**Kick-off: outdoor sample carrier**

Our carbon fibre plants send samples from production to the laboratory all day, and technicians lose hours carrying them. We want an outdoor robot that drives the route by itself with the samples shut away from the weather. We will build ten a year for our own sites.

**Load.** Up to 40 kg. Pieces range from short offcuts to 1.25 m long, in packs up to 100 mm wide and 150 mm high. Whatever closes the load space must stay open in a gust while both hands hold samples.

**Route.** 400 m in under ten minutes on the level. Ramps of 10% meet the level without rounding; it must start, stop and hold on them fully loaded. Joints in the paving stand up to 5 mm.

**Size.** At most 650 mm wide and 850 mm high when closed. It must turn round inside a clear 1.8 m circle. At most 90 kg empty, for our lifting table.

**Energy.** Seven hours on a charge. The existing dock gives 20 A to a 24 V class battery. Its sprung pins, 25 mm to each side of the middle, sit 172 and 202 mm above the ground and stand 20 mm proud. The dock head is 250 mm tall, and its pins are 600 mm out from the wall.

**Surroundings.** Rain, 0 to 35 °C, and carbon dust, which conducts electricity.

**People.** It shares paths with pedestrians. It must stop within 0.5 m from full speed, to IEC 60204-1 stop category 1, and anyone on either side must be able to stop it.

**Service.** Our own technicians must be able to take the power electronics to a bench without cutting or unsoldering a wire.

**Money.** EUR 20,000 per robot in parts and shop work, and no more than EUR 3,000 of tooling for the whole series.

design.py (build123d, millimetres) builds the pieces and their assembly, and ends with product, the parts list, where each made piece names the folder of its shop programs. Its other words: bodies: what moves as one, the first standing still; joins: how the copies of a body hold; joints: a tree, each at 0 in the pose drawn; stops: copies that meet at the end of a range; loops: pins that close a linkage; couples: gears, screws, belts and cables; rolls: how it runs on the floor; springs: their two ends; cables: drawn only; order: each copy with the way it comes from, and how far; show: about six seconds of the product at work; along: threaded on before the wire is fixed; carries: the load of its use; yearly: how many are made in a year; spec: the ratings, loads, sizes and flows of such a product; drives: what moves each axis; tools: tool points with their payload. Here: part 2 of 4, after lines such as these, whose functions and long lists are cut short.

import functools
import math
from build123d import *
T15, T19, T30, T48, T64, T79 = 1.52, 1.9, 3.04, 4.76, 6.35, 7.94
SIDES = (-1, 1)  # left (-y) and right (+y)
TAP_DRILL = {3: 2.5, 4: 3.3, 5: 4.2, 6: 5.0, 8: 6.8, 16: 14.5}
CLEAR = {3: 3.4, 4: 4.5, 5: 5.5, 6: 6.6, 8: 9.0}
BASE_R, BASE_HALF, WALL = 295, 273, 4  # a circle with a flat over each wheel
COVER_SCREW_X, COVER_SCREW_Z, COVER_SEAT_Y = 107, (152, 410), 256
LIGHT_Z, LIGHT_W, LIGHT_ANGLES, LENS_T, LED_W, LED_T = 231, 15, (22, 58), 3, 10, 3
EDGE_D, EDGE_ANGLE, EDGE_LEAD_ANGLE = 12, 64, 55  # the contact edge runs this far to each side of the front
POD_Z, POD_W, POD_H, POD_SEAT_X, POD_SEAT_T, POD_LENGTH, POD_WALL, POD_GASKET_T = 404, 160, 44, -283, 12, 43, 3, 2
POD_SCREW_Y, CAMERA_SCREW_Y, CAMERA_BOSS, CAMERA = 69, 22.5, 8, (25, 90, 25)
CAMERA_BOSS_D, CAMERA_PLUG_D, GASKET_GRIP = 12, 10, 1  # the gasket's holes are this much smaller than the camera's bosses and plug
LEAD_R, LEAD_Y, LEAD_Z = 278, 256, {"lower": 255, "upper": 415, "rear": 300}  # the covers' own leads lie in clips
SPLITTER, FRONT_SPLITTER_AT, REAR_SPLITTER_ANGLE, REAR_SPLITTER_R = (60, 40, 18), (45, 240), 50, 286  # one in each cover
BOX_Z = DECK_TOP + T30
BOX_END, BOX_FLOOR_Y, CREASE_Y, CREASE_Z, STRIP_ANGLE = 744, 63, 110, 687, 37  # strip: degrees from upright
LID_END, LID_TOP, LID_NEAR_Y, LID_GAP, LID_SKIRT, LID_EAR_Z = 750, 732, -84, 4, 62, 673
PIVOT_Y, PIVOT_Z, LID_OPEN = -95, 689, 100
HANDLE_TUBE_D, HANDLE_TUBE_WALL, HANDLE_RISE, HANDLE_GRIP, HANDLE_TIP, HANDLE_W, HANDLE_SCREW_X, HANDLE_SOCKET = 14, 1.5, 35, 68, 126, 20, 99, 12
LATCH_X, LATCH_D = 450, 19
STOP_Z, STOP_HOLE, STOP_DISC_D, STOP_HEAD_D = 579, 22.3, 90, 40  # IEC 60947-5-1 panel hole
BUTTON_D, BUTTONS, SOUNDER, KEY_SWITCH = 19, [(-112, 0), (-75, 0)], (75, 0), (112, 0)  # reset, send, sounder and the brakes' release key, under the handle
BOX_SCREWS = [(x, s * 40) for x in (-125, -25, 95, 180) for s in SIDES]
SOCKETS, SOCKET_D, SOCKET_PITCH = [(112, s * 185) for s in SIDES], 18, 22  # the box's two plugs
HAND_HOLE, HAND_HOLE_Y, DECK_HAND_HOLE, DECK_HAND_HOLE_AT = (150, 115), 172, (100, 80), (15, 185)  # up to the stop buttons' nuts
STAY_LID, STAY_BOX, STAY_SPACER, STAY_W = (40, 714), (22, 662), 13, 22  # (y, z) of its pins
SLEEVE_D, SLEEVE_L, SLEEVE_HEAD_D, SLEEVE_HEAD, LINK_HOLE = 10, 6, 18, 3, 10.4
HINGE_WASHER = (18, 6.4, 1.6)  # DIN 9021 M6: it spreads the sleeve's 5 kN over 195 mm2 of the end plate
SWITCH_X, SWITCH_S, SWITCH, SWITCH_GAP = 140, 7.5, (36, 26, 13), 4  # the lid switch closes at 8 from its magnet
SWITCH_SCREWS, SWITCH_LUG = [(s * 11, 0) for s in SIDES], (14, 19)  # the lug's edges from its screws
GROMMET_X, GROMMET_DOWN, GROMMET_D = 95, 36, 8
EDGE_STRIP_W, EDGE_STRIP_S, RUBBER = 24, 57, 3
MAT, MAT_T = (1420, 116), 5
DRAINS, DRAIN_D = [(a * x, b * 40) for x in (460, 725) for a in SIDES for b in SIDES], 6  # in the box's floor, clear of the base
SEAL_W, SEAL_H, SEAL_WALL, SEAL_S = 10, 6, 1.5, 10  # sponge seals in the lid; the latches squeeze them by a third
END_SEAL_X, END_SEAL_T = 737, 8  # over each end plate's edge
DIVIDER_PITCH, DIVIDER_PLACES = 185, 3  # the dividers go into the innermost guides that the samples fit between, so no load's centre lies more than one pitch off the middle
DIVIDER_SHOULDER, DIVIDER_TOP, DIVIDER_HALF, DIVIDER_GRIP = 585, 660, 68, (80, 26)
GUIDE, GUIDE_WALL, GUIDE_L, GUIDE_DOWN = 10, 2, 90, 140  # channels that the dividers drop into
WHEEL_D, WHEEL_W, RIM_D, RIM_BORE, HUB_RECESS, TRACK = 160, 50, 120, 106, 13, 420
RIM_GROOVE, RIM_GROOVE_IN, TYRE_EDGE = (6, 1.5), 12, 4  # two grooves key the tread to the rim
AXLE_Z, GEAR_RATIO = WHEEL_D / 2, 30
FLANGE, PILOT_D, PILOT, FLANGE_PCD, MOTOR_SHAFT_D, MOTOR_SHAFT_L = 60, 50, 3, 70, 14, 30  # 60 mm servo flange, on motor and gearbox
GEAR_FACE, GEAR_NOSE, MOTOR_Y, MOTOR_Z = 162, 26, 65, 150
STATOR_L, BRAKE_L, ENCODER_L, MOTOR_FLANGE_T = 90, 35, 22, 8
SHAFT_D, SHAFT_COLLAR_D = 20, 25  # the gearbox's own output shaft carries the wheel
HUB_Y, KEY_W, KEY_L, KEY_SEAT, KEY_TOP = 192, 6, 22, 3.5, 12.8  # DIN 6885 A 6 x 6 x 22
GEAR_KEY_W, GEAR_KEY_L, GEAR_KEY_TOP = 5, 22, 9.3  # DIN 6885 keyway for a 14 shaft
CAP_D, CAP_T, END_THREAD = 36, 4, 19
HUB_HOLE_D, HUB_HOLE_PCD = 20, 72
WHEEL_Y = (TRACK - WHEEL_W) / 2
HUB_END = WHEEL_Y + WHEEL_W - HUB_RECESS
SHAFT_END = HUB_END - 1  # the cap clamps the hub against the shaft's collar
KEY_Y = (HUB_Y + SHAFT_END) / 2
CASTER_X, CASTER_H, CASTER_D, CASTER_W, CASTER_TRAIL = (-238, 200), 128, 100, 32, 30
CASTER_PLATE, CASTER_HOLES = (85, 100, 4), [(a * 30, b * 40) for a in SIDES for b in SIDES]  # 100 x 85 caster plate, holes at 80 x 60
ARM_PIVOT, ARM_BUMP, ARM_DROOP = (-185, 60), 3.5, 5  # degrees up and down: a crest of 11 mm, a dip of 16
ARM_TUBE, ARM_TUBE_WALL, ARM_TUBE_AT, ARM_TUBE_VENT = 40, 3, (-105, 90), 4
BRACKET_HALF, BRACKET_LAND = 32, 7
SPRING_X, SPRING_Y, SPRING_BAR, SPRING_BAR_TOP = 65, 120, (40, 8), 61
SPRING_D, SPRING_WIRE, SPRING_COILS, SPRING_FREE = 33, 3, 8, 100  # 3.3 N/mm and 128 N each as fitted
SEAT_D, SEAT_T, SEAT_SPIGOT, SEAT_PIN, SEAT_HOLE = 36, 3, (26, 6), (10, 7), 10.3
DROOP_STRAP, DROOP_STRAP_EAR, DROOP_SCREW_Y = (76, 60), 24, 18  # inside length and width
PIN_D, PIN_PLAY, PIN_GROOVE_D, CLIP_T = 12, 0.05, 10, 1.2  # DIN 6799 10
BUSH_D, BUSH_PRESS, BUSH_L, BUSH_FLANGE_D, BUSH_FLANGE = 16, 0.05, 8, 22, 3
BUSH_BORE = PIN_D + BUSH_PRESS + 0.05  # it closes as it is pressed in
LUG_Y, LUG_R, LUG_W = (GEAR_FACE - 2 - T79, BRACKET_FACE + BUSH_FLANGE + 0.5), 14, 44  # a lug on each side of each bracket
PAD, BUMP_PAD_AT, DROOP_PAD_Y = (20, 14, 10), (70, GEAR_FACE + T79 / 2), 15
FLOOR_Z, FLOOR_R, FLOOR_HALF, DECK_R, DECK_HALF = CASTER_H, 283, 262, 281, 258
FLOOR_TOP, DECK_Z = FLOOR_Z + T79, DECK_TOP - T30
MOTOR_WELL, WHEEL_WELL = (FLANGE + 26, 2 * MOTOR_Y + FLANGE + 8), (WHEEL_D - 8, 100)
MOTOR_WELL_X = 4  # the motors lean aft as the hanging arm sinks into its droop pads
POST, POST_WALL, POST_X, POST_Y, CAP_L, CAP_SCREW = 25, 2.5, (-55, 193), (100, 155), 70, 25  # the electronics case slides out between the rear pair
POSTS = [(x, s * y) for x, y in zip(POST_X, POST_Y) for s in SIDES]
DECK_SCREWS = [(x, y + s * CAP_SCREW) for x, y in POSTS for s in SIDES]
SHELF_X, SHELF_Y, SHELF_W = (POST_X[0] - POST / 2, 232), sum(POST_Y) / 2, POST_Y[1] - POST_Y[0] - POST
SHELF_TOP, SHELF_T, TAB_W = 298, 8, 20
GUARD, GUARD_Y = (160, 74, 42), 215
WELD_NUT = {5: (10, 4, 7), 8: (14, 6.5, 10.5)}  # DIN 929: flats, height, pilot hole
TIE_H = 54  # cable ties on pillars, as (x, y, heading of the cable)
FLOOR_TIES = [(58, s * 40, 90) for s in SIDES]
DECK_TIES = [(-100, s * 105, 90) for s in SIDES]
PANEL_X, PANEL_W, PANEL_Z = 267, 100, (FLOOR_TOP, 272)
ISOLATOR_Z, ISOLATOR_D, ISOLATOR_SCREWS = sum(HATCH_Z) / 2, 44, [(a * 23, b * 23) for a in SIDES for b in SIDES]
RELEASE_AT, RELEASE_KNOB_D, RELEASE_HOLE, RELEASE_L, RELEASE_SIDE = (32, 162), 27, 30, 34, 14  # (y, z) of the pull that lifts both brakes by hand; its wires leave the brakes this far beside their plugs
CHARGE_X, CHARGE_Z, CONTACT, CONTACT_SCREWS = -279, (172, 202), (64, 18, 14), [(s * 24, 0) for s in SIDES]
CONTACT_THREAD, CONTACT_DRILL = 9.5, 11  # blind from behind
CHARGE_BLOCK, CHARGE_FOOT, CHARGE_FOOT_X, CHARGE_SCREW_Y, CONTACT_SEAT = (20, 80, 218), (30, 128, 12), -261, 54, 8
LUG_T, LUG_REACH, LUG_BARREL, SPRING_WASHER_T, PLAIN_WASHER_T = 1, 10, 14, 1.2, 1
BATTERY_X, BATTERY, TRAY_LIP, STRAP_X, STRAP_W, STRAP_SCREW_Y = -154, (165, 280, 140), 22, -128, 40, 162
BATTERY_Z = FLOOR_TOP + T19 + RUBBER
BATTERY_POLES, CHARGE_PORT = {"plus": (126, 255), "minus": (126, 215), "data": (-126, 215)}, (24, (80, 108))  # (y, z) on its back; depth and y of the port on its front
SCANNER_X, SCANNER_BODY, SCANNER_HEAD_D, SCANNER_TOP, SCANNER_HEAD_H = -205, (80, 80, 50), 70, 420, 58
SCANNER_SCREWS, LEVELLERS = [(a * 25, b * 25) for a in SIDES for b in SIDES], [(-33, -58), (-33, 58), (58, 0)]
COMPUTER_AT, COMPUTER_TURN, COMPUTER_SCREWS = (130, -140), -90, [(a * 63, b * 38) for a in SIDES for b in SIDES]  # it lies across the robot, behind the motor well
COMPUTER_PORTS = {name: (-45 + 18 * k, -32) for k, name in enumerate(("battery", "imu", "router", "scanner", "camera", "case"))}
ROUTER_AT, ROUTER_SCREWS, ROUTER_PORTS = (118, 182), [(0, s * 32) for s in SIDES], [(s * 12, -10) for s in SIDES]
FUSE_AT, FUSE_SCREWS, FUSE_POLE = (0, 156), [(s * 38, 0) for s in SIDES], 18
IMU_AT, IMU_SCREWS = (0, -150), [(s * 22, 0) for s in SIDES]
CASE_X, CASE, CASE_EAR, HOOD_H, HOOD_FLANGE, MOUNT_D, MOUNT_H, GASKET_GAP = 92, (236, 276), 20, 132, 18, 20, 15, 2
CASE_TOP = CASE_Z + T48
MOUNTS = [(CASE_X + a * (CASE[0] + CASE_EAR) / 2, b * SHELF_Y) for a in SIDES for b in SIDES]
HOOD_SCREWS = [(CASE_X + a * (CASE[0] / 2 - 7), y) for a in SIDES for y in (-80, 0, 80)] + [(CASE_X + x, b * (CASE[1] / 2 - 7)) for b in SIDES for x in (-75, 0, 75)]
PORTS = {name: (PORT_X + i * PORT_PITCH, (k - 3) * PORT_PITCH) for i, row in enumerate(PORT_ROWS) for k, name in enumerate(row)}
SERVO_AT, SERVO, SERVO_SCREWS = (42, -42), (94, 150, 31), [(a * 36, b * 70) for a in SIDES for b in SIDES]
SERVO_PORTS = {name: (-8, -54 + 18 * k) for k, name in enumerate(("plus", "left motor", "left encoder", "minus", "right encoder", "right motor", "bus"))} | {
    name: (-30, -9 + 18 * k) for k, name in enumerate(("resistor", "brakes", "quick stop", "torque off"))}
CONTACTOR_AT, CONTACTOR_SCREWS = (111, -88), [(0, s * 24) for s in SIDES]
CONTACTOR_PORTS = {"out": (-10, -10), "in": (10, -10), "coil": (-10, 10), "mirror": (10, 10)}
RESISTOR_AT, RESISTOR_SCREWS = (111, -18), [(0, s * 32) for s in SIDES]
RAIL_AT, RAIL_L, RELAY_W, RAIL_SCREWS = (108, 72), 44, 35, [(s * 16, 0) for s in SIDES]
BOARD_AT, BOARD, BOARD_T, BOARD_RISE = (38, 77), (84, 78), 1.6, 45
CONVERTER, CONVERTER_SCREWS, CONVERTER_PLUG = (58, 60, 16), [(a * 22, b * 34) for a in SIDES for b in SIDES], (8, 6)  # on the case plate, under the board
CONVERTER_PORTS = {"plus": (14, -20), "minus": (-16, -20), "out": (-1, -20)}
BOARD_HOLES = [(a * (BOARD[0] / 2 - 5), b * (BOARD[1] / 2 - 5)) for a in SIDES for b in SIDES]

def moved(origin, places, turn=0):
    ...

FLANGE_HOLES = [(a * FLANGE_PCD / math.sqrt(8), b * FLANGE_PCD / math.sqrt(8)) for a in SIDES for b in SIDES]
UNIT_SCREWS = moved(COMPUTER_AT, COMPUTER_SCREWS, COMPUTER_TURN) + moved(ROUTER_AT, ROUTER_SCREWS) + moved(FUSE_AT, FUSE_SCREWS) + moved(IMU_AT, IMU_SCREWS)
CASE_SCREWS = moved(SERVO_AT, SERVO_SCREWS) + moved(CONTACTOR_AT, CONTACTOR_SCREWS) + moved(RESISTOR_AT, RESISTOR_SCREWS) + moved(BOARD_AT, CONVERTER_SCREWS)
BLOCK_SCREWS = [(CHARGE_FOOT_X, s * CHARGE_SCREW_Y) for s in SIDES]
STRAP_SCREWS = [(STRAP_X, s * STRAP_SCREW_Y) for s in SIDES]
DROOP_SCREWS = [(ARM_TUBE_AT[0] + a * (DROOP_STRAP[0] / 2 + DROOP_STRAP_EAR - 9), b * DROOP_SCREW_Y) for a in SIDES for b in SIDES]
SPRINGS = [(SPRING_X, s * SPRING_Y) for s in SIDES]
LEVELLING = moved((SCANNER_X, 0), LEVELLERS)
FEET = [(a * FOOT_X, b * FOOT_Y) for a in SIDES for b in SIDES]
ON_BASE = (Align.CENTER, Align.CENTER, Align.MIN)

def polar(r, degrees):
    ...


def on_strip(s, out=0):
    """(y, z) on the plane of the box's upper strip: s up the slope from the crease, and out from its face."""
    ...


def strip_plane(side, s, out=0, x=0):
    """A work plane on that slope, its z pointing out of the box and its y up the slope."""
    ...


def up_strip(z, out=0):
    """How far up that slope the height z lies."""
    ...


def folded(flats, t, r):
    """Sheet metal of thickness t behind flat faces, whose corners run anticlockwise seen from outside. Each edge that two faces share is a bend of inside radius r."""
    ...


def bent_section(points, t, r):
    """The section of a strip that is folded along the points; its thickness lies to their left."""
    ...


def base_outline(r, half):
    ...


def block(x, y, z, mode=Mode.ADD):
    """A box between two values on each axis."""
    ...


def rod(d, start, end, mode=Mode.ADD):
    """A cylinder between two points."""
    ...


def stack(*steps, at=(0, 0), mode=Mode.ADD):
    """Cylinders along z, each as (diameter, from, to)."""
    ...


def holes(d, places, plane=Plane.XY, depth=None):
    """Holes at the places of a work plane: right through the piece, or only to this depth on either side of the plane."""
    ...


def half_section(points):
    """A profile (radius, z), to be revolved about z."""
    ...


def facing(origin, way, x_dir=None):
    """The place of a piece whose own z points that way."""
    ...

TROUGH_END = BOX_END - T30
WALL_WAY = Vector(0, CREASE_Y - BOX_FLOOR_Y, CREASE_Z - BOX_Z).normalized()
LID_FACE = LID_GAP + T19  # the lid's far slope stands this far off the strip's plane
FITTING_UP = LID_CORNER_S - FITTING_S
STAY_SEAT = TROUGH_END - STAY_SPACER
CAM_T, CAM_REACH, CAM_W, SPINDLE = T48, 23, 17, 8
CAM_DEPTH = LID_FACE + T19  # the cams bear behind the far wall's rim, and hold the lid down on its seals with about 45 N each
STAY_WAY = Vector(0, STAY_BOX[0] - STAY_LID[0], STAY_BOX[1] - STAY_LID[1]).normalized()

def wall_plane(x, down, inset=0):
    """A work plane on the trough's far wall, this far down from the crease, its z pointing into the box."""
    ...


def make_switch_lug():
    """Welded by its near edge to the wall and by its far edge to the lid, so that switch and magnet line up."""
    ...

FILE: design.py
def make_lid_seal():
    """A hollow D section along the lid's far slope; its foot lies on z = 0."""
    with BuildPart() as seal:
        for inset, mode in ((0, Mode.ADD), (SEAL_WALL, Mode.SUBTRACT)):
            with BuildSketch(Plane.YZ):
                with Locations((0, inset)):
                    Ellipse(SEAL_W / 2 - inset, SEAL_H - 2 * inset)
                    Rectangle(SEAL_W, SEAL_H, align=(Align.CENTER, Align.MIN), mode=Mode.INTERSECT)
            extrude(amount=END_SEAL_X, both=True, mode=mode)
    return seal.part


def make_end_seal():
    """It lines the lid from the near edge round to the far seal. Drawn flat: x across the box, y the height."""
    under = LID_TOP - T19
    corners = [on_strip(SEAL_S - SEAL_W / 2, LID_GAP), on_strip(up_strip(under, LID_GAP), LID_GAP), (LID_NEAR_Y + LID_GAP, under)]
    with BuildPart() as seal:
        extrude(bent_section(corners, SEAL_H, 1), amount=END_SEAL_T / 2, both=True)
    return seal.part


def make_divider():
    """Two of them keep the load over the base, and lift out for samples of full length. Drawn flat: x across the box, y the height."""
    half = lambda z: BOX_FLOOR_Y + ((z - BOX_Z) * WALL_WAY.Y - T19 - GUIDE_WALL - 1) / WALL_WAY.Z
    foot = BOX_Z + T19 + MAT_T
    side = [(half(foot), foot), (half(DIVIDER_SHOULDER), DIVIDER_SHOULDER), (DIVIDER_HALF, DIVIDER_TOP)]
    with BuildPart() as divider:
        with BuildSketch() as outline:
            Polygon(*side, *[(-x, z) for x, z in side[::-1]], align=None)
            fillet(outline.vertices(), 8)
            with Locations((0, DIVIDER_TOP - DIVIDER_GRIP[1] - 2)):
                SlotOverall(*DIVIDER_GRIP, mode=Mode.SUBTRACT)
        extrude(amount=T48 / 2, both=True)
    return divider.part


def make_divider_guide():
    """A length of channel along z, with its back on y = 0."""
    with BuildPart() as guide:
        with BuildSketch():
            Rectangle(GUIDE, GUIDE, align=(Align.CENTER, Align.MIN))
            with Locations((0, GUIDE_WALL)):
                Rectangle(GUIDE - 2 * GUIDE_WALL, GUIDE, align=(Align.CENTER, Align.MIN), mode=Mode.SUBTRACT)
        extrude(amount=GUIDE_L / 2, both=True)
    return guide.part


def make_cargo_mat():
    with BuildPart() as mat:
        with BuildSketch():
            RectangleRounded(*MAT, 8)
        extrude(amount=MAT_T)
        holes(18, BOX_SCREWS)
        holes(2 * DRAIN_D, [p for p in DRAINS if abs(p[0]) < MAT[0] / 2])
    return mat.part


# ---------------------------------------------------------------- Chassis: MIG welded steel, powder coated
POST_L = DECK_Z - T79 - FLOOR_TOP
FRONT_CASTER_SCREWS = moved((CASTER_X[0], 0), CASTER_HOLES)
REAR_CASTER_SCREWS = moved((CASTER_X[1], 0), CASTER_HOLES)
TAB_RISE = (COVER_SCREW_Z[0] - FLOOR_TOP, DECK_Z - COVER_SCREW_Z[1])
TRAY = (BATTERY[0] + 2 * T19 + 3, BATTERY[1] + 2 * T19 + 3)
TRAY_HOLES = [p for p in moved((-BATTERY_X, 0), FRONT_CASTER_SCREWS) if p[0] > -TRAY[0] / 2]
STRAP_UNDER = BATTERY_Z + BATTERY[2] + GASKET_GAP


def make_floor_plate():
    with BuildPart() as floor:
        with BuildSketch():
            add(base_outline(FLOOR_R, FLOOR_HALF))
            with Locations(*[(0, s * (WHEEL_Y - 2.5 + WHEEL_WELL[1] / 2)) for s in SIDES]):
                RectangleRounded(*WHEEL_WELL, 8, mode=Mode.SUBTRACT)
            with Locations((MOTOR_WELL_X, 0)):
                RectangleRounded(*MOTOR_WELL, 4, mode=Mode.SUBTRACT)
            with Locations(polar(FLOOR_R, 180 - EDGE_LEAD_ANGLE)):  # the contact edge's lead comes up here
                Circle(22, mode=Mode.SUBTRACT)
        extrude(amount=T79)
        holes(8, FRONT_CASTER_SCREWS + REAR_CASTER_SCREWS)
        holes(6, STRAP_SCREWS + DROOP_SCREWS)
        holes(SEAT_HOLE, SPRINGS)
        holes(5, BLOCK_SCREWS)
        holes(4, UNIT_SCREWS)
        holes(3, [tie[:2] for tie in FLOOR_TIES])
        holes(CLEAR[6], FEET)
        holes(8, POSTS)  # vents and drains
    return floor.part


def make_post():
    with BuildPart() as post:
        with BuildSketch():
            RectangleRounded(POST, POST, 2 * POST_WALL)
            RectangleRounded(POST - 2 * POST_WALL, POST - 2 * POST_WALL, POST_WALL, mode=Mode.SUBTRACT)
        extrude(amount=POST_L)
    return post.part


def make_post_cap():
    with BuildPart() as cap:
        with BuildSketch():
            RectangleRounded(POST, CAP_L, 4)
        extrude(amount=T79)
        holes(8, [(0, s * CAP_SCREW) for s in SIDES])
    return cap.part


SHELF_HOLES = [(x, 0) for x, y in MOUNTS if y > 0]


def make_shelf_bar():
    with BuildPart() as bar:
        block(SHELF_X, (-SHELF_W / 2, SHELF_W / 2), (-SHELF_T / 2, SHELF_T / 2))
        holes(6, SHELF_HOLES)
    return bar.part


def cover_tab(rise):
    """A tab with its thread at the origin and its welded end that far along y."""
    with BuildPart() as tab:
        with BuildSketch() as outline:
            with Locations((0, rise)):
                Rectangle(TAB_W, rise + 10, align=(Align.CENTER, Align.MAX))
            fillet(outline.vertices().group_by(Axis.Y)[0], 5)
        extrude(amount=-T64)
        holes(5, [(0, 0)])
    return tab.part


def make_lower_tab():
    return cover_tab(TAB_RISE[0])


def make_upper_tab():
    return cover_tab(TAB_RISE[1])


def make_deck():
    with BuildPart() as deck:
        with BuildSketch():
            add(base_outline(DECK_R, DECK_HALF))
            with Locations(*[(DECK_HAND_HOLE_AT[0], s * DECK_HAND_HOLE_AT[1]) for s in SIDES]):
                RectangleRounded(*DECK_HAND_HOLE, 20, mode=Mode.SUBTRACT)
        extrude(amount=T30)
        holes(CLEAR[8], DECK_SCREWS)
        holes(WELD_NUT[8][2], BOX_SCREWS)
        holes(46, SOCKETS)
        holes(WELD_NUT[5][2], LEVELLING)
        holes(3, [tie[:2] for tie in DECK_TIES])
    return deck.part


def make_pivot_lug():
    """It hangs under the floor plate. Drawn flat, with the arm's pivot at the origin."""
    top = FLOOR_Z - ARM_PIVOT[1]
    with BuildPart() as lug:
        with BuildSketch() as outline:
            Polygon((-LUG_R, -LUG_R), (LUG_R, -LUG_R), (LUG_W - LUG_R, top), (-LUG_R, top), align=None)
            fillet(outline.vertices().group_by(Axis.Y)[0], 10)
        extrude(amount=T79 / 2, both=True)
        holes(PIN_D, [(0, 0)])
    return lug.part


def make_service_panel():
    """Drawn flat: x across the robot, y the height."""
    with BuildPart() as panel:
        with BuildSketch() as outline:
            with Locations((0, sum(PANEL_Z) / 2)):
                Rectangle(PANEL_W, PANEL_Z[1] - PANEL_Z[0])
            fillet(outline.vertices().group_by(Axis.Y)[-1], 12)
        extrude(amount=-T48)
        holes(ISOLATOR_D + 1, [(0, ISOLATOR_Z)])
        holes(BUTTON_D + 0.3, [RELEASE_AT])
        holes(4, moved((0, ISOLATOR_Z), ISOLATOR_SCREWS))
    return panel.part


def open_box(length, width, height, relief):
    """The flats of a box that is open below, with its top at z = 0 and a relief at each corner: the top, then the four walls."""
    top, walls = [], []
    for k in range(4):
        a, b = (length / 2, width / 2) if k % 2 == 0 else (width / 2, length / 2)
        turned = lambda x, y, z: Vector(x, y, z).rotate(Axis.Z, 90 * k)
        fold, wide = b - relief, b - T19 - 0.2
        top += [turned(a, -fold, 0), turned(a, fold, 0), turned(a - relief, fold, 0)]
        side = [(fold, 0), (fold, -relief), (wide, -relief), (wide, -height)]
        walls.append([turned(a, -y, z) for y, z in side] + [turned(a, y, z) for y, z in side[::-1]])
    return top, walls


def make_battery_tray():
    top, walls = open_box(*TRAY, TRAY_LIP, 6)
    with BuildPart() as tray:
        add(folded([top, *walls], T19, T19))
        mirror(about=Plane.XY, mode=Mode.REPLACE)
        holes(CLEAR[8], TRAY_HOLES, depth=3)
    return tray.part


def make_wheel_guard():
    """It keeps the tyre's spray out of the base; its top lies at z = 0, and it is open toward +y, the way the wheel comes off."""
    top, walls = open_box(*GUARD, 5)
    with BuildPart() as guard:
        add(folded([top, walls[0], *walls[2:]], T19, T19))
    return guard.part


def make_battery_pad():
    with BuildPart() as pad:
        with BuildSketch():
            RectangleRounded(BATTERY[0] - 8, BATTERY[1] - 8, 6)
        extrude(amount=RUBBER)
    return pad.part


def make_battery_strap():
    leg, toe = TRAY[1] / 2 + 5, STRAP_SCREW_Y + 12
    section = bent_section([(-toe, FLOOR_TOP), (-leg, FLOOR_TOP), (-leg, STRAP_UNDER), (leg, STRAP_UNDER), (leg, FLOOR_TOP), (toe, FLOOR_TOP)], T19, T19)
    with BuildPart() as strap:
        extrude(Plane.YZ * section, amount=STRAP_W / 2, both=True)
        holes(CLEAR[6], [(0, y) for x, y in STRAP_SCREWS])
    return strap.part


def make_strap_pad():
    with BuildPart() as pad:
        Box(STRAP_W - 4, BATTERY[1] - 20, RUBBER, align=ON_BASE)
    return pad.part


def make_scanner_plate():
    with BuildPart() as plate:
        with BuildSketch() as outline:
            Polygon((-44, -70), (-15, -70), (70, -20), (70, 20), (-15, 70), (-44, 70), align=None)
            fillet(outline.vertices(), 8)
        extrude(amount=T48)
        holes(CLEAR[5], SCANNER_SCREWS + LEVELLERS)
    return plate.part


def make_charge_block():
    """It holds the contacts off the steel. Each cable lug lies in a window, straight on its contact, so no plastic is in that joint."""
    depth, width, top = CHARGE_BLOCK
    face, screws = Plane.YZ.offset(CHARGE_X), [(y, z) for z in CHARGE_Z for y, _ in CONTACT_SCREWS]
    with BuildPart() as insulator:
        with BuildSketch(Plane.XY.offset(FLOOR_TOP)):
            with Locations((CHARGE_FOOT_X, 0)):
                RectangleRounded(*CHARGE_FOOT[:2], 8)
        extrude(amount=CHARGE_FOOT[2])
        block((CHARGE_X, CHARGE_X + depth), (-width / 2, width / 2), (FLOOR_TOP + CHARGE_FOOT[2] - 2, top))
        fillet(insulator.edges().filter_by(Axis.X).group_by(Axis.Z)[-1], 6)
        with BuildSketch(face):
            with Locations(*[(0, z) for z in CHARGE_Z]):
                RectangleRounded(2 * LUG_REACH + 10, CONTACT[1] - 4, 3)
        extrude(amount=depth, mode=Mode.SUBTRACT)
        holes(CLEAR[5], screws, face)
        holes(9.5, screws, face.offset(depth), depth - CONTACT_SEAT)
        holes(CLEAR[5], BLOCK_SCREWS)
        holes(10, FRONT_CASTER_SCREWS, Plane.XY.offset(FLOOR_TOP), 2)  # over the screws' tips
    return insulator.part


def make_charge_contact():
    """Two screws hold it on the block; a third, in the middle, clamps the cable's lug to it. Their holes are blind, so the dock's pins meet an unbroken face."""
    places = [*CONTACT_SCREWS, (0, 0)]
    with BuildPart() as contact:
        Box(*CONTACT, align=ON_BASE)
        holes(TAP_DRILL[5], places, depth=CONTACT_DRILL)
        holes(5, places, depth=CONTACT_THREAD)
    return contact.part


# ---------------------------------------------------------------- Drive arm: two drive brackets, a cross tube and a spring bar, welded in a jig
def arm_face(x, high, angle):
    """Where a face of the arm that lies this high above its pivot stands at x, with the arm swung up by that angle."""
    cos, sin = polar(1, angle)
    return ARM_PIVOT[1] + (high + (x - ARM_PIVOT[0]) * sin) / cos


BUMP_Z = FLOOR_Z - PAD[2]
DROOP_Z = arm_face(ARM_TUBE_AT[0] + PAD[0] / 2, ARM_TUBE_AT[1] - ARM_TUBE / 2 - ARM_PIVOT[1], -ARM_DROOP) - PAD[2]
SPRING_Z = (SPRING_BAR_TOP + SEAT_T, FLOOR_Z - SEAT_T)
PIN_Y, PIN_GROOVE_Y = (sum(LUG_Y) + T79) / 2, (LUG_Y[1] - LUG_Y[0] + T79) / 2 + 0.5
PIN_HALF = PIN_GROOVE_Y + 5


def make_arm_tube():
    with BuildPart() as tube:
        with BuildSketch():
            RectangleRounded(ARM_TUBE, ARM_TUBE, 2 * ARM_TUBE_WALL)
            RectangleRounded(ARM_TUBE - 2 * ARM_TUBE_WALL, ARM_TUBE - 2 * ARM_TUBE_WALL, ARM_TUBE_WALL, mode=Mode.SUBTRACT)
        extrude(amount=GEAR_FACE, both=True)
        rod(ARM_TUBE_VENT, (0, 0, 0), (-ARM_TUBE, 0, 0), Mode.SUBTRACT)  # in its underside: vent for welding, and drain
    return tube.part


BRACKET_PIVOT = (ARM_PIVOT[0], ARM_PIVOT[1] - AXLE_Z)


def make_drive_bracket():
    """Drawn flat, with the axle at the origin. Its tail meets the pad under the floor plate squarely."""
    (x, z), (cos, sin) = BRACKET_PIVOT, polar(1, ARM_BUMP)
    tail = lambda along: (along, z + (BUMP_Z - ARM_PIVOT[1] - (along - x) * sin) / cos)
    land, end = ARM_TUBE / 2 + BRACKET_LAND, SPRING_X + SPRING_BAR[0] / 2 + BRACKET_LAND
    with BuildPart() as bracket:
        with BuildSketch() as outline:
            Polygon((x - LUG_R - 2, z - LUG_R), (end, z - LUG_R), tail(end), tail(BUMP_PAD_AT[0] - PAD[0]), (BRACKET_HALF, BRACKET_HALF),
                    (ARM_TUBE_AT[0] - land, ARM_TUBE_AT[1] + land - AXLE_Z), (x - LUG_R - 2, z + LUG_R), align=None)
            fillet(outline.vertices(), 5)
        extrude(amount=-T79)
        holes(PILOT_D, [(0, 0)])
        holes(CLEAR[5], FLANGE_HOLES)
        holes(BUSH_D, [BRACKET_PIVOT])
    return bracket.part


def make_spring_bar():
    with BuildPart() as bar:
        Box(SPRING_BAR[0], 2 * GEAR_FACE, SPRING_BAR[1])
        holes(SEAT_HOLE, moved((-SPRING_X, 0), SPRINGS))
    return bar.part


def make_arm_spring():
    return ring(SPRING_D, SPRING_D - 2 * SPRING_WIRE, SPRING_Z[1] - SPRING_Z[0])


def make_spring_seat():
    """Its pin stands in the bar or the floor plate, and its spigot in the spring's end coil."""
    with BuildPart() as seat:
        stack((SEAT_PIN[0], -SEAT_PIN[1], 0), (SEAT_D, 0, SEAT_T), (SEAT_SPIGOT[0], SEAT_T, SEAT_T + SEAT_SPIGOT[1]))
        for end in (0, -1):
            chamfer(seat.edges().filter_by(GeomType.CIRCLE).group_by(Axis.Z)[end], 1)
    return seat.part


def make_droop_strap():
    """It passes under the cross tube and carries the arm's lower stops, so the springs stay seated when a wheel hangs free."""
    leg, toe = DROOP_STRAP[0] / 2, DROOP_STRAP[0] / 2 + DROOP_STRAP_EAR
    section = bent_section([(toe, FLOOR_Z), (leg, FLOOR_Z), (leg, DROOP_Z), (-leg, DROOP_Z), (-leg, FLOOR_Z), (-toe, FLOOR_Z)], T30, T30)
    with BuildPart() as strap:
        extrude(Plane.XZ * section, amount=DROOP_STRAP[1] / 2, both=True)
        holes(CLEAR[6], moved((-ARM_TUBE_AT[0], 0), DROOP_SCREWS))
    return strap.part


def make_arm_bush():
    with BuildPart() as bush:
        Cylinder(BUSH_FLANGE_D / 2, BUSH_FLANGE, align=ON_BASE)
        rod(BUSH_D + BUSH_PRESS, (0, 0, 0), (0, 0, -BUSH_L))
        chamfer(bush.edges().group_by(Axis.Z)[-1], 0.5)
        holes(BUSH_BORE, [(0, 0)])
        chamfer(bush.edges().filter_by(GeomType.CIRCLE).group_by(Axis.Z)[0], 0.5)
    return bush.part


def make_arm_pin():
    with BuildPart() as pin:
        Cylinder((PIN_D - PIN_PLAY) / 2, 2 * PIN_HALF)
        chamfer(pin.edges().filter_by(GeomType.CIRCLE), 0.8)
        for s in SIDES:
            groove = [(r, s * (PIN_GROOVE_Y + z)) for r, z in ((PIN_GROOVE_D / 2, 0), (PIN_D, 0), (PIN_D, CLIP_T + 0.1), (PIN_GROOVE_D / 2, CLIP_T + 0.1))]
            revolve(half_section(groove), Axis.Z, mode=Mode.SUBTRACT)
    return pin.part


def make_stop_pad():
    with BuildPart() as pad:
        with BuildSketch():
            RectangleRounded(*PAD[:2], 2)
        extrude(amount=PAD[2])
    return pad.part


# ---------------------------------------------------------------- Wheel drives: z is the distance out along the axle
HUB_HOLES = [polar(HUB_HOLE_PCD / 2, 45 + 90 * k) for k in range(4)]
SLIP = 0.04  # play of a pilot in its bore
RIM_GROOVES = [WHEEL_Y + RIM_GROOVE_IN, WHEEL_Y + WHEEL_W - RIM_GROOVE_IN - RIM_GROOVE[0]]


def ring(outside, bore, length):
    with BuildPart() as part:
        with BuildSketch():
            Circle(outside / 2)
            Circle(bore / 2, mode=Mode.SUBTRACT)
        extrude(amount=length)
    return part.part


def rim_outside():
    """(radius, z) from the inner edge outward."""
    rim, (width, depth) = RIM_D / 2, RIM_GROOVE
    grooves = [p for z in RIM_GROOVES for p in ((rim, z), (rim - depth, z), (rim - depth, z + width), (rim, z + width))]
    return [(rim, WHEEL_Y), *grooves, (rim, WHEEL_Y + WHEEL_W)]


def make_wheel_hub():
    recess, bore = RIM_BORE / 2, SHAFT_D / 2
    with BuildPart() as hub:
        revolve(half_section([*rim_outside(), (recess, WHEEL_Y + WHEEL_W), (recess, HUB_END), (bore, HUB_END), (bore, HUB_Y + 0.5), (bore + 0.5, HUB_Y), (recess, HUB_Y), (recess, WHEEL_Y)]), Axis.Z)
        block((0, KEY_TOP), (-KEY_W / 2, KEY_W / 2), (HUB_Y, HUB_END), Mode.SUBTRACT)
        holes(HUB_HOLE_D, HUB_HOLES)
    return hub.part


def make_tyre():
    """Soft polyurethane rubber, cured onto the blasted and primed rim and into its grooves."""
    with BuildPart() as tyre:
        revolve(half_section([*rim_outside(), (WHEEL_D / 2, WHEEL_Y + WHEEL_W), (WHEEL_D / 2, WHEEL_Y)]), Axis.Z)
        fillet(tyre.edges().filter_by(GeomType.CIRCLE).group_by(SortBy.RADIUS)[-1], TYRE_EDGE)
    return tyre.part


def make_wheel_cap():
    with BuildPart() as cap:
        add(ring(CAP_D, CLEAR[8], CAP_T))
        chamfer(cap.edges().group_by(Axis.Z)[-1].sort_by(SortBy.RADIUS)[-1], 1)
    return cap.part


# ---------------------------------------------------------------- Electronics case: sealed against carbon dust, cooled through its plate
HOOD_TOP = CASE_TOP + GASKET_GAP + HOOD_H
HOOD = (CASE[0] - 2 * HOOD_FLANGE + 2 * T19, CASE[1] - 2 * HOOD_FLANGE + 2 * T19)


def make_case_plate():
    with BuildPart() as plate:
        with BuildSketch():
            with Locations((CASE_X, 0)):
                RectangleRounded(*CASE, 10)
            with Locations(*[(CASE_X, s * (CASE[1] - CASE_EAR - 1) / 2) for s in SIDES]):  # ears for the mounts, outside the hood
                RectangleRounded(CASE[0] + 2 * CASE_EAR, CASE_EAR + 1, 6)
        extrude(amount=T48)
        holes(16, PORTS.values())
        holes(CLEAR[6], MOUNTS)
        holes(4, HOOD_SCREWS + CASE_SCREWS + moved(RAIL_AT, RAIL_SCREWS))
        holes(3, moved(BOARD_AT, BOARD_HOLES))
    return plate.part


def make_case_hood():
    """Its top lies at z = 0."""
    top, walls = open_box(*HOOD, HOOD_H - T30, 5)  # the corners and their reliefs are TIG welded shut and drawn open
    with BuildPart() as hood:
        add(folded([top, *walls], T19, T19))
    return hood.part

def case_frame(thickness, hole):
    with BuildPart() as frame:
        with BuildSketch():
            RectangleRounded(*CASE, 10)
            RectangleRounded(CASE[0] - 2 * HOOD_FLANGE, CASE[1] - 2 * HOOD_FLANGE, 3, mode=Mode.SUBTRACT)
        extrude(amount=thickness)
        holes(hole, moved((-CASE_X, 0), HOOD_SCREWS))
    return frame.part


def make_hood_flange():
    return case_frame(T30, CLEAR[4])


def make_case_gasket():
    """Spacers in its holes stop the hood with the foam squeezed by a third."""
    return case_frame(RUBBER, 8.2)


def make_io_board():
    with BuildPart() as board:
        Box(*BOARD, BOARD_T, align=ON_BASE)
        holes(3.2, BOARD_HOLES)
    return board.part


# ---------------------------------------------------------------- Standard parts
PITCH = {3: 0.5, 4: 0.7, 5: 0.8, 6: 1, 8: 1.25}


def hexagon(flats, low, high, mode=Mode.ADD):
    section = Face(Wire.make_polygon([(*polar(flats / math.sqrt(3), 60 * k), low) for k in range(6)]))
    extrude(section, amount=high - low, dir=(0, 0, 1), mode=mode)


@functools.cache
def cap_screw(d, length):
    head, key = {3: (5.5, 2.5), 4: (7, 3), 5: (8.5, 4), 6: (10, 5), 8: (13, 6)}[d]
    with BuildPart() as screw:
        stack((head, 0, d), (d, -length, 0))
        chamfer(screw.edges().group_by(Axis.Z)[-1], d / 12)
        hexagon(key, 0.45 * d, d, Mode.SUBTRACT)
    return screw.part


@functools.cache
def button_screw(d, length):
    head, high, key = {4: (7.6, 2.2, 2.5), 5: (9.5, 2.75, 3), 6: (10.5, 3.3, 4), 8: (14, 4.4, 5)}[d]
    with BuildPart() as screw:
        with BuildSketch(Plane.XZ):
            with BuildLine():
                Polyline((0.22 * head, high), (0, high), (0, -length), (d / 2, -length), (d / 2, 0), (head / 2, 0), (head / 2, 0.15 * high))
                RadiusArc((0.22 * head, high), (head / 2, 0.15 * high), 0.6 * head)
            make_face()
        revolve(axis=Axis.Z)
        hexagon(key, 0.35 * high, high, Mode.SUBTRACT)
    return screw.part


def hex_bolt(d, length):
    with BuildPart() as bolt:
        hexagon(1.6 * d, 0, 0.7 * d)
        stack((d, -length, 0))
    return bolt.part


@functools.cache
def nut(d, flats, high):
    with BuildPart() as part:
        hexagon(flats, 0, high)
        holes(d, [(0, 0)])
    return part.part


def turned(bore, *steps):
    with BuildPart() as part:
        stack(*steps)
        if bore:
            holes(bore, [(0, 0)])
    return part.part


def make_weld_nut(d):
    flats, high, pilot = WELD_NUT[d]
    with BuildPart() as part:
        hexagon(flats, 0, high)
        stack((pilot - 0.2, -1, 0))
        holes(d, [(0, 0)])
    return part.part


def make_cable_tie():
    """The cable runs along x."""
    with BuildPart() as tie:
        hexagon(5.5, 0, TIE_H - 4)
        stack((3, -3, 0))
        rod(10, (-2.5, 0, TIE_H), (2.5, 0, TIE_H))
        holes(6.4, [(0, TIE_H)], Plane.YZ)
    return tie.part


def make_cable_lug():
    """Its ring lies on z = 0; its barrel stands up beside the screw."""
    with BuildPart() as lug:
        with BuildSketch():
            with Locations((LUG_REACH / 2 - 1, 0)):
                SlotOverall(LUG_REACH + 8, 10)
        extrude(amount=LUG_T)
        stack((5.5, LUG_T, LUG_BARREL), at=(LUG_REACH, 0))
        holes(5.3, [(0, 0)])
    return lug.part


def make_e_clip():
    with BuildPart() as clip:
        add(ring(20, PIN_GROOVE_D, CLIP_T))
        block((0, 11), (-4.2, 4.2), (0, CLIP_T), Mode.SUBTRACT)
    return clip.part


def make_key():
    with BuildPart() as key:
        with BuildSketch(Plane.YZ):
            SlotOverall(KEY_L, KEY_W, rotation=90)
        extrude(amount=KEY_W)
    return key.part


def make_board_pillar():
    with BuildPart() as pillar:
        hexagon(5.5, 0, BOARD_RISE)
        stack((3, -4, 0))
        stack((3, BOARD_RISE - 7, BOARD_RISE), mode=Mode.SUBTRACT)
    return pillar.part


def make_rubber_mount():
    with BuildPart() as mount:
        stack((MOUNT_D, 0, MOUNT_H), (6, -10, 0))
        stack((6, MOUNT_H - 7, MOUNT_H), mode=Mode.SUBTRACT)
    return mount.part


# ---------------------------------------------------------------- Bought units
GEAR_REACH, MOTOR_RISE = GEAR_FACE - MOTOR_Y, MOTOR_Z - AXLE_Z
MOTOR_PLUG_X, MOTOR_PLUG_Z = 46, (STATOR_L + BRAKE_L / 2, STATOR_L + BRAKE_L + ENCODER_L / 2)
RUN = 0.1  # play of what turns inside a bought unit


def gear_output_steps(more=0):
    return [(SHAFT_COLLAR_D + more, -14, HUB_Y - GEAR_FACE), (44 + more, -48 - more / 2, -14 + more / 2), (12 + more, -GEAR_REACH - 12 - more / 2, -48)]


def gear_input_steps(more=0):
    return [(12 + more, 6.5 - more / 2, 22), (24 + more, 14 - more / 2, 22 + more / 2), (15 + more, 22, 34), (28 + more, 34 - more / 2, MOTOR_RISE - 8)]


def make_gearbox_case():
    """z runs out along the axle from its flange; y points up to the motor."""
    top = Plane((0, MOTOR_RISE, -GEAR_REACH), x_dir=(1, 0, 0), z_dir=(0, 1, 0))
    with BuildPart() as case:
        with BuildSketch():
            RectangleRounded(FLANGE, FLANGE, 3)
        extrude(amount=-12)
        stack((PILOT_D - SLIP, 0, GEAR_NOSE), (FLANGE - 2, FLANGE / 2 - GEAR_REACH, -12))
        chamfer(case.edges().group_by(Axis.Z)[-1], 1)
        with BuildSketch(top):
            RectangleRounded(FLANGE, FLANGE, 3)
        extrude(amount=-MOTOR_RISE - FLANGE / 2)
        stack(*gear_output_steps(RUN), mode=Mode.SUBTRACT)
        for d, low, high in gear_input_steps(RUN) + [(34, MOTOR_RISE - 8, MOTOR_RISE), (PILOT_D, MOTOR_RISE - PILOT - 1, MOTOR_RISE)]:
            rod(d, (0, low, -GEAR_REACH), (0, high, -GEAR_REACH), Mode.SUBTRACT)
        holes(5, FLANGE_HOLES, depth=12)
        holes(5, FLANGE_HOLES, top, 12)
    return case.part


def make_gearbox_output():
    end = SHAFT_END - GEAR_FACE
    with BuildPart() as output:
        stack(*gear_output_steps(), (SHAFT_D - 0.02, HUB_Y - GEAR_FACE, end))
        chamfer(output.edges().group_by(Axis.Z)[-1], 0.8)
        stack((8, end - END_THREAD, end), mode=Mode.SUBTRACT)
        with BuildSketch(Plane.YZ.offset(SHAFT_D / 2 - KEY_SEAT)):
            with Locations((0, KEY_Y - GEAR_FACE)):
                SlotOverall(KEY_L, KEY_W, rotation=90)
        extrude(amount=KEY_W, mode=Mode.SUBTRACT)
    return output.part


def make_gearbox_input():
    with BuildPart() as pinion:
        stack(*gear_input_steps())
        stack((MOTOR_SHAFT_D, MOTOR_RISE - MOTOR_SHAFT_L - 2, MOTOR_RISE), mode=Mode.SUBTRACT)
        block((0, GEAR_KEY_TOP), (-GEAR_KEY_W / 2, GEAR_KEY_W / 2), (MOTOR_RISE - MOTOR_SHAFT_L, MOTOR_RISE), Mode.SUBTRACT)
    return pinion.part


def make_motor_stator():
    with BuildPart() as stator:
        with BuildSketch():
            RectangleRounded(FLANGE, FLANGE, 3)
        extrude(amount=STATOR_L)
        stack((PILOT_D - SLIP, -PILOT, 0))
        with BuildSketch(Plane.XY.offset(MOTOR_FLANGE_T)):
            with Locations(*[(x * 1.15, y * 1.15) for x, y in FLANGE_HOLES]):
                RectangleRounded(18, 18, 5)
        extrude(amount=STATOR_L, mode=Mode.SUBTRACT)
        stack((15 + RUN, -PILOT, STATOR_L), (32, 14 - RUN, STATOR_L - 14 + RUN), mode=Mode.SUBTRACT)
        holes(CLEAR[5], FLANGE_HOLES)
    return stator.part


def make_motor_rotor():
    """Shaft with its key, magnets, brake disc and encoder wheel."""
    disc, wheel = MOTOR_PLUG_Z
    with BuildPart() as rotor:
        stack((MOTOR_SHAFT_D - 0.02, -MOTOR_SHAFT_L, -PILOT), (15, -PILOT, STATOR_L), (31, 14, STATOR_L - 14), (8, STATOR_L, wheel), (42, disc - 2, disc + 2), (24, wheel, wheel + 3))
        with BuildSketch(Plane.YZ):
            with Locations((0, -18)):
                SlotOverall(GEAR_KEY_L, GEAR_KEY_W - 0.02, rotation=90)
        extrude(amount=GEAR_KEY_TOP - 0.3)
    return rotor.part


def make_motor_brake():
    disc = MOTOR_PLUG_Z[0]
    with BuildPart() as brake:
        stack((56, STATOR_L, STATOR_L + BRAKE_L))
        rod(20, (24, 0, disc), (MOTOR_PLUG_X, 0, disc))
        rod(6, (20, RELEASE_SIDE, disc), (MOTOR_PLUG_X, RELEASE_SIDE, disc))  # the hand release's wire leaves here
        stack((9, STATOR_L, STATOR_L + BRAKE_L), (44, disc - 2.2, disc + 2.2), mode=Mode.SUBTRACT)
    return brake.part


def make_motor_encoder():
    low, wheel = STATOR_L + BRAKE_L, MOTOR_PLUG_Z[1]
    with BuildPart() as encoder:
        stack((52, low, low + ENCODER_L))
        fillet(encoder.edges().group_by(Axis.Z)[-1], 3)
        rod(14, (20, 0, wheel), (MOTOR_PLUG_X, 0, wheel))
        stack((30, low, wheel + 4), mode=Mode.SUBTRACT)
    return encoder.part


def make_caster_plate():
    """Its mounting face lies at z = 0; the king pin keeps the fork."""
    with BuildPart() as plate:
        with BuildSketch():
            RectangleRounded(*CASTER_PLATE[:2], 8)
        extrude(amount=-CASTER_PLATE[2])
        stack((64, -10, -CASTER_PLATE[2]), (20, -20 - RUN, -10), (32, -23, -20 - RUN))
        holes(CLEAR[8], CASTER_HOLES)
    return plate.part


def make_caster_fork():
    axle, half = (CASTER_TRAIL, CASTER_D / 2 - CASTER_H), CASTER_W / 2 + 3
    with BuildPart() as fork:
        stack((66, -20, -10 - RUN / 2))
        with BuildSketch(Plane.XZ) as leg:
            Polygon((-24, -20), (axle[0] - 12, axle[1] - 12), (axle[0] + 13, axle[1] - 12), (axle[0] + 13, axle[1] + 10), (24, -20), align=None)
            fillet(leg.vertices().group_by(Axis.Y)[0], 10)
        extrude(amount=half + 3, both=True)
        block((-40, 60), (-half, half), (-CASTER_H, -20), Mode.SUBTRACT)
        rod(12, (axle[0], -half - 6, axle[1]), (axle[0], half + 6, axle[1]))
        holes(20 + RUN, [(0, 0)], depth=21)
    return fork.part


def make_caster_wheel():
    with BuildPart() as wheel:
        Cylinder(CASTER_D / 2, CASTER_W)
        fillet(wheel.edges().filter_by(GeomType.CIRCLE), 6)
        for s in SIDES:
            stack((72, s * (CASTER_W / 2 - 8), s * CASTER_W), mode=Mode.SUBTRACT)
        Cylinder(16, CASTER_W + 6 - 2 * RUN)
        holes(12 + RUN, [(0, 0)])
    return wheel.part


def make_battery():
    with BuildPart() as battery:
        Box(*BATTERY, align=ON_BASE)
        fillet(battery.edges(), 5)
        for y, z in BATTERY_POLES.values():
            rod(18, (BATTERY[0] / 2, y, z - BATTERY_Z), (BATTERY[0] / 2 + 12, y, z - BATTERY_Z))
        block((-BATTERY[0] / 2 - CHARGE_PORT[0], -BATTERY[0] / 2), CHARGE_PORT[1], (CHARGE_Z[0] - 9 - BATTERY_Z, CHARGE_Z[1] + 9 - BATTERY_Z))
    return battery.part


def flanged_unit(size, body, screws, ports, port=(14, 14)):
    """A unit on a 3 mm foot, with plugs on its top."""
    with BuildPart() as unit:
        with BuildSketch():
            RectangleRounded(*size, 4)
        extrude(amount=3)
        with BuildSketch():
            RectangleRounded(*body[:2], 3)
        extrude(amount=body[2])
        for place in ports:
            stack((port[0], body[2], body[2] + port[1]), at=place)
        holes(CLEAR[4], screws)
        holes(9, screws, Plane.XY.offset(3 + body[2]), body[2])
    return unit.part


COMPUTER, ROUTER, FUSE, IMU, CONTACTOR, RESISTOR = (112, 92, 52), (56, 48, 30), (62, 26, 22), (30, 30, 14), (36, 36, 46), (28, 52, 16)
SWITCH_SEAT, SOCKET_INSIDE, FUSE_INSIDE, PLUG_END = 7.5, 12, 34, 52
SPLITTER_PORTS = [(-SPLITTER[0] / 2 - 8, y, SPLITTER[2] / 2) for y in (-13, 0, 13)] + [(SPLITTER[0] / 2 + 8, 0, SPLITTER[2] / 2)]
PLUG = 14  # how far a plug stands above its unit


def make_computer():
    with BuildPart() as computer:
        add(flanged_unit((138, 92), COMPUTER, COMPUTER_SCREWS, COMPUTER_PORTS.values()))
        with BuildSketch(Plane.XY.offset(COMPUTER[2])):
            with Locations((0, 12)):
                with GridLocations(9, 0, 12, 1):
                    Rectangle(3, 60)
        extrude(amount=12)
    return computer.part


def make_router():
    with BuildPart() as router:
        add(flanged_unit((56, 76), ROUTER, ROUTER_SCREWS, ROUTER_PORTS))
        for s in SIDES:
            stack((9, ROUTER[2], ROUTER[2] + 100), at=(s * 20, 15))
    return router.part


def make_splitter():
    """Three glands take the bare leads of a cover's lights and contact edge; one lead with a plug leaves at the other end."""
    with BuildPart() as splitter:
        with BuildSketch():
            RectangleRounded(*SPLITTER[:2], 3)
        extrude(amount=SPLITTER[2])
        for x, y, z in SPLITTER_PORTS:
            rod(10, (0, y, z), (x, y, z))
    return splitter.part


def make_fuse_holder():
    return flanged_unit((88, 26), FUSE, FUSE_SCREWS, [(s * FUSE_POLE, 0) for s in SIDES])


def make_control_fuse():
    """A panel holder; its cap screws off from outside the case."""
    with BuildPart() as holder:
        hexagon(19, 0, 4)
        stack((16, -8, 0), (14, -FUSE_INSIDE, -8), (17, 4, 20))
    return holder.part


def make_case_socket():
    """It screws into the case plate on its own O-ring; the plug comes from +z."""
    with BuildPart() as socket:
        hexagon(19, 0, 4)
        stack((16, -8, 0), (13, -SOCKET_INSIDE, -8), (16, 4, 18))
    return socket.part


def make_brake_resistor():
    return flanged_unit((30, 76), RESISTOR, RESISTOR_SCREWS, [(0, 0)], (10, PLUG))


def make_inertial_sensor():
    return flanged_unit((54, 30), IMU, IMU_SCREWS, [(0, 0)], (10, PLUG))


def make_servo_drive():
    return flanged_unit(SERVO[:2], (SERVO[0], SERVO[1] - 22, SERVO[2]), SERVO_SCREWS, SERVO_PORTS.values())


def make_contactor():
    return flanged_unit((36, 58), CONTACTOR, CONTACTOR_SCREWS, CONTACTOR_PORTS.values(), (10, PLUG))


def make_voltage_converter():
    return flanged_unit((CONVERTER[0], CONVERTER[1] + 18), CONVERTER, CONVERTER_SCREWS, CONVERTER_PORTS.values(), CONVERTER_PLUG)


def make_din_rail():
    """EN 60715, 35 x 7.5."""
    with BuildPart() as rail:
        section = bent_section([(-17.5, 6.5), (-13.5, 6.5), (-13.5, 0), (13.5, 0), (13.5, 6.5), (17.5, 6.5)], 1, 0.8)
        extrude(Plane.XZ * section, amount=RAIL_L / 2, both=True)
        holes(CLEAR[4], [(y, x) for x, y in RAIL_SCREWS])
    return rail.part


def make_safety_relay():
    """It stands on the rail's top, z = 0, and hooks under its lips."""
    wide = (-RELAY_W / 2, RELAY_W / 2)
    with BuildPart() as relay:
        block((-43.5, 43.5), wide, (-4, 70))
        block((-25, 25), wide, (70, 100))
        block((-17.6, 17.6), wide, (-1.1, 0), Mode.SUBTRACT)
        block((-16.8, 16.8), wide, (-4, 0), Mode.SUBTRACT)
    return relay.part


def make_scanner():
    """It hangs from its mounting face, z = 0."""
    low = -SCANNER_BODY[2]
    with BuildPart() as scanner:
        with BuildSketch():
            RectangleRounded(*SCANNER_BODY[:2], 8)
        extrude(amount=low)
        with Locations((0, 0, low - SCANNER_HEAD_H)):
            Cone(SCANNER_HEAD_D / 2 - 7, SCANNER_HEAD_D / 2, SCANNER_HEAD_H, align=ON_BASE)
        for s in SIDES:
            rod(14, (SCANNER_BODY[0] / 2, s * 20, low / 2), (SCANNER_BODY[0] / 2 + PLUG, s * 20, low / 2))
        holes(5, SCANNER_SCREWS, depth=9)
    return scanner.part


def make_camera():
    with BuildPart() as camera:
        with BuildSketch():
            SlotOverall(CAMERA[1], CAMERA[2])
        extrude(amount=CAMERA[0])
        stack((CAMERA_PLUG_D, -12, 0))
        holes(3, [(s * CAMERA_SCREW_Y, 0) for s in SIDES], depth=7)
        holes(10, [(x, 0) for x in (-30, -8, 18, 32)], Plane.XY.offset(CAMERA[0]), 1)
    return camera.part


def make_isolator():
    """Its flange lies on the panel, z = 0; its two studs point sideways."""
    with BuildPart() as isolator:
        with BuildSketch():
            RectangleRounded(58, 58, 6)
        extrude(amount=3)
        stack((ISOLATOR_D, -26, 0), (46, 3, 7))
        block((-12, 12), (-14, 14), (-44, -26))
        rod(14, (-20, 0, -35), (20, 0, -35))
        stack((10 + RUN, -10, 7), (30 + RUN, -16, -10 + RUN), mode=Mode.SUBTRACT)
        holes(CLEAR[4], ISOLATOR_SCREWS)
    return isolator.part


def make_isolator_knob():
    with BuildPart() as knob:
        stack((30, -16 + RUN, -10), (10, -10, 7 + RUN), (40, 7 + RUN, 11))
        with BuildSketch(Plane.XY.offset(11)):
            SlotOverall(44, 11, rotation=90)
        extrude(amount=12)
    return knob.part


def make_brake_pull():
    """Its flange lies on the service panel, z = 0; the knob stands clear of the cover, as it does at rest."""
    return turned(0, (24, 0, 3), (12, 3, 40), (RELEASE_KNOB_D, 40, 54), (BUTTON_D, -22, 0), (14, -RELEASE_L, -22))


def make_push_button():
    return turned(0, (22, 0, 2), (15, 2, 4), (BUTTON_D, -22, 0), (14, -34, -22))


def make_key_switch():
    """As it stands in service, with its key withdrawn."""
    with BuildPart() as switch:
        stack((22, 0, 3), (13, 3, 4), (BUTTON_D, -22, 0), (14, -34, -22))
        block((-1, 1), (-4, 4), (-12, 4), Mode.SUBTRACT)
    return switch.part


def make_sounder():
    with BuildPart() as sounder:
        stack((22, 0, 3), (BUTTON_D, -22, 0), (14, -34, -22))
        holes(2, [(0, 0), *(polar(5, 60 * k) for k in range(6))], Plane.XY.offset(3), 2)
    return sounder.part


def make_box_socket():
    with BuildPart() as socket:
        with BuildSketch():
            RectangleRounded(29, 29, 3)
        extrude(amount=3)
        stack((SOCKET_D, -14, 0), (16, 3, 18))
        holes(CLEAR[3], [(a * SOCKET_PITCH / 2, b * SOCKET_PITCH / 2) for a in SIDES for b in SIDES])
    return socket.part


def make_box_plug():
    with BuildPart() as plug:
        stack((22, 8, 24), (17, 24, PLUG_END))
        stack((16, 8, 18), mode=Mode.SUBTRACT)
    return plug.part


def make_reed_housing():
    """Switch and magnet have the same housing."""
    with BuildPart() as housing:
        Box(*SWITCH, align=ON_BASE)
        holes(CLEAR[4], SWITCH_SCREWS)
        holes(8, SWITCH_SCREWS, Plane.XY.offset(SWITCH[2]), SWITCH[2] - SWITCH_SEAT)
    return housing.part


def make_latch_body():
    with BuildPart() as body:
        stack((LATCH_D, 0.2 - CAM_DEPTH, 0))
        for s in SIDES:
            block((-LATCH_D, LATCH_D), (s * (LATCH_D - 3) / 2, s * LATCH_D), (-CAM_DEPTH, 0), Mode.SUBTRACT)
        stack((26, 0, 3))
        holes(12 + RUN, [(0, 0)])
    return body.part


def make_latch_knob():
    with BuildPart() as knob:
        stack((12, -CAM_DEPTH, 3 + RUN), (18, 3 + RUN, 6))
        block((-SPINDLE / 2, SPINDLE / 2), (-SPINDLE / 2, SPINDLE / 2), (0.2 - CAM_DEPTH - CAM_T, -CAM_DEPTH))
        with BuildSketch(Plane.XY.offset(6)):
            SlotOverall(34, 6)
        extrude(amount=11)
        stack((4, -CAM_DEPTH - CAM_T, -1), mode=Mode.SUBTRACT)
    return knob.part


STOP_DISC_T, STOP_BODY_L, STOP_STROKE = 1, 40, 4


def make_stop_body():
    return turned(0, (26, 0, 16), (22, -16, 0), (20, -STOP_BODY_L, -16))


def make_stop_mushroom():
    r, under = STOP_HEAD_D / 2, 27
    with BuildPart() as mushroom:
        with BuildSketch(Plane.XZ):
            with BuildLine():
                Polyline((0, under + 14), (0, 16 + STOP_STROKE), (13 + RUN / 2, 16 + STOP_STROKE), (13 + RUN / 2, STOP_STROKE + 1), (15, STOP_STROKE + 1), (15, under - 2), (r, under), (r, under + 7))
                top = TangentArc((r, under + 7), (r - 4, under + 11.6), tangent=(0, 1))
                TangentArc((0, under + 14), top @ 1, tangent=(1, 0))
            make_face()
        revolve(axis=Axis.Z)
    return mushroom.part


# ---------------------------------------------------------------- Places
HERE, UP, DOWN = Location(), (0, 0, 1), (0, 0, -1)


def standing(places, z):
    return [Pos(x, y, z) for x, y in places]


def hanging(places, z):
    return [facing((x, y, z), DOWN, (1, 0, 0)) for x, y in places]


def each(frames, z=0, places=((0, 0),)):
    return [frame * Pos(x, y, z) for frame in frames for x, y in places]


AXLES = [facing((0, 0, AXLE_Z), (0, s, 0), (-s, 0, 0)) for s in SIDES]
MOTORS = standing([(0, s * MOTOR_Y) for s in SIDES], MOTOR_Z)
CASTERS = standing([(x, 0) for x in CASTER_X], CASTER_H)
ARM_AXIS = [facing((ARM_PIVOT[0], 0, ARM_PIVOT[1]), (0, s, 0), UP) for s in SIDES]
PANEL = facing((PANEL_X, 0, 0), (1, 0, 0), (0, 1, 0))
ISOLATOR = PANEL * Pos(0, ISOLATOR_Z)
RELEASE = PANEL * Pos(*RELEASE_AT)
CONTACTS = [facing((CHARGE_X, 0, z), (-1, 0, 0), (0, 1, 0)) for z in CHARGE_Z]
RAIL = Pos(*RAIL_AT, CASE_TOP) * Rot(0, 0, 90)
SPLITTERS = [facing((FRONT_SPLITTER_AT[0], BASE_HALF - WALL, FRONT_SPLITTER_AT[1]), (0, -1, 0), (1, 0, 0)),
             Rot(0, 0, REAR_SPLITTER_ANGLE) * facing((REAR_SPLITTER_R, 0, LEAD_Z["rear"]), (-1, 0, 0), (0, 1, 0))]
GUIDES = [Rot(0, 0, 90 - 90 * s) * wall_plane(s * end * k * DIVIDER_PITCH, GUIDE_DOWN, T19).location * Rot(90, 0, 0)
          for s in SIDES for end in SIDES for k in range(1, DIVIDER_PLACES + 1)]
PILLARS = moved(BOARD_AT, BOARD_HOLES)
LIGHTS = [Rot(0, 0, k + s * sum(LIGHT_ANGLES) / 2) for k in (180, 360) for s in SIDES]
POD_SEAT = facing((POD_SEAT_X, 0, POD_Z), (-1, 0, 0), (0, 1, 0))
POD_PAD = POD_SEAT * Pos(0, 0, -POD_SEAT_T) * Rot(180, 0, 0)
POD_SCREWS, CAMERA_SCREWS = [(s * POD_SCREW_Y, 0) for s in SIDES], [(s * CAMERA_SCREW_Y, 0) for s in SIDES]
STOPS = [strip_plane(s, up_strip(STOP_Z)).location for s in SIDES]
SLOPE = strip_plane(1, FITTING_UP, LID_FACE).location
UNDER_SLOPE = SLOPE * Rot(0, 180, 0)
HANDLE_SCREWS = [(s * HANDLE_SCREW_X, 0) for s in SIDES]
LATCHES = each([SLOPE], 0, [(-s * LATCH_X, 0) for s in SIDES])
UP_SLOPE = Vector(0, *polar(1, 90 + STRIP_ANGLE))
SWITCH_SEATS = [facing((SWITCH_X, *on_strip(SWITCH_S, -T19 - SWITCH_LUG[0])), UP_SLOPE, (-1, 0, 0)),
                facing((SWITCH_X, *on_strip(SWITCH_S + 2 * SWITCH[2] + SWITCH_GAP, LID_GAP - SWITCH_LUG[1])), -UP_SLOPE, (-1, 0, 0))]
GROMMET = wall_plane(GROMMET_X, GROMMET_DOWN).location
TIES = [Pos(x, y, FLOOR_TOP) * Rot(0, 0, a) for x, y, a in FLOOR_TIES] + [Pos(x, y, DECK_Z) * Rot(180, 0, a) for x, y, a in DECK_TIES]
PIVOTS = [facing((s * BOX_END, PIVOT_Y, PIVOT_Z), (s, 0, 0)) for s in SIDES]
HINGES = each(PIVOTS, HINGE_WASHER[2])
STAY_TOPS = [facing((s * STAY_SEAT, *STAY_LID), (-s, 0, 0), (0, -s, 0)) for s in SIDES]
STAY_FEET = [facing((s * TROUGH_END, *STAY_BOX), (-s, 0, 0)) for s in SIDES]
SLEEVE_TOP, WASHER_T, FLIP = SLEEVE_L + SLEEVE_HEAD, 2, Rot(180, 0, 0)
STAYS = [facing((s * (STAY_SEAT - WASHER_T - 0.5), *STAY_LID), (-s, 0, 0), STAY_WAY) for s in SIDES]

if __name__ == "__main__":
    post, post_cap, shelf_bar, lower_tab, upper_tab, weld_nut = make_post(), make_post_cap(), make_shelf_bar(), make_lower_tab(), make_upper_tab(), make_weld_nut(8)
    guard, levelling_weld_nut, cable_tie, switch_lug, reed_housing = make_wheel_guard(), make_weld_nut(5), make_cable_tie(), make_switch_lug(), make_reed_housing()
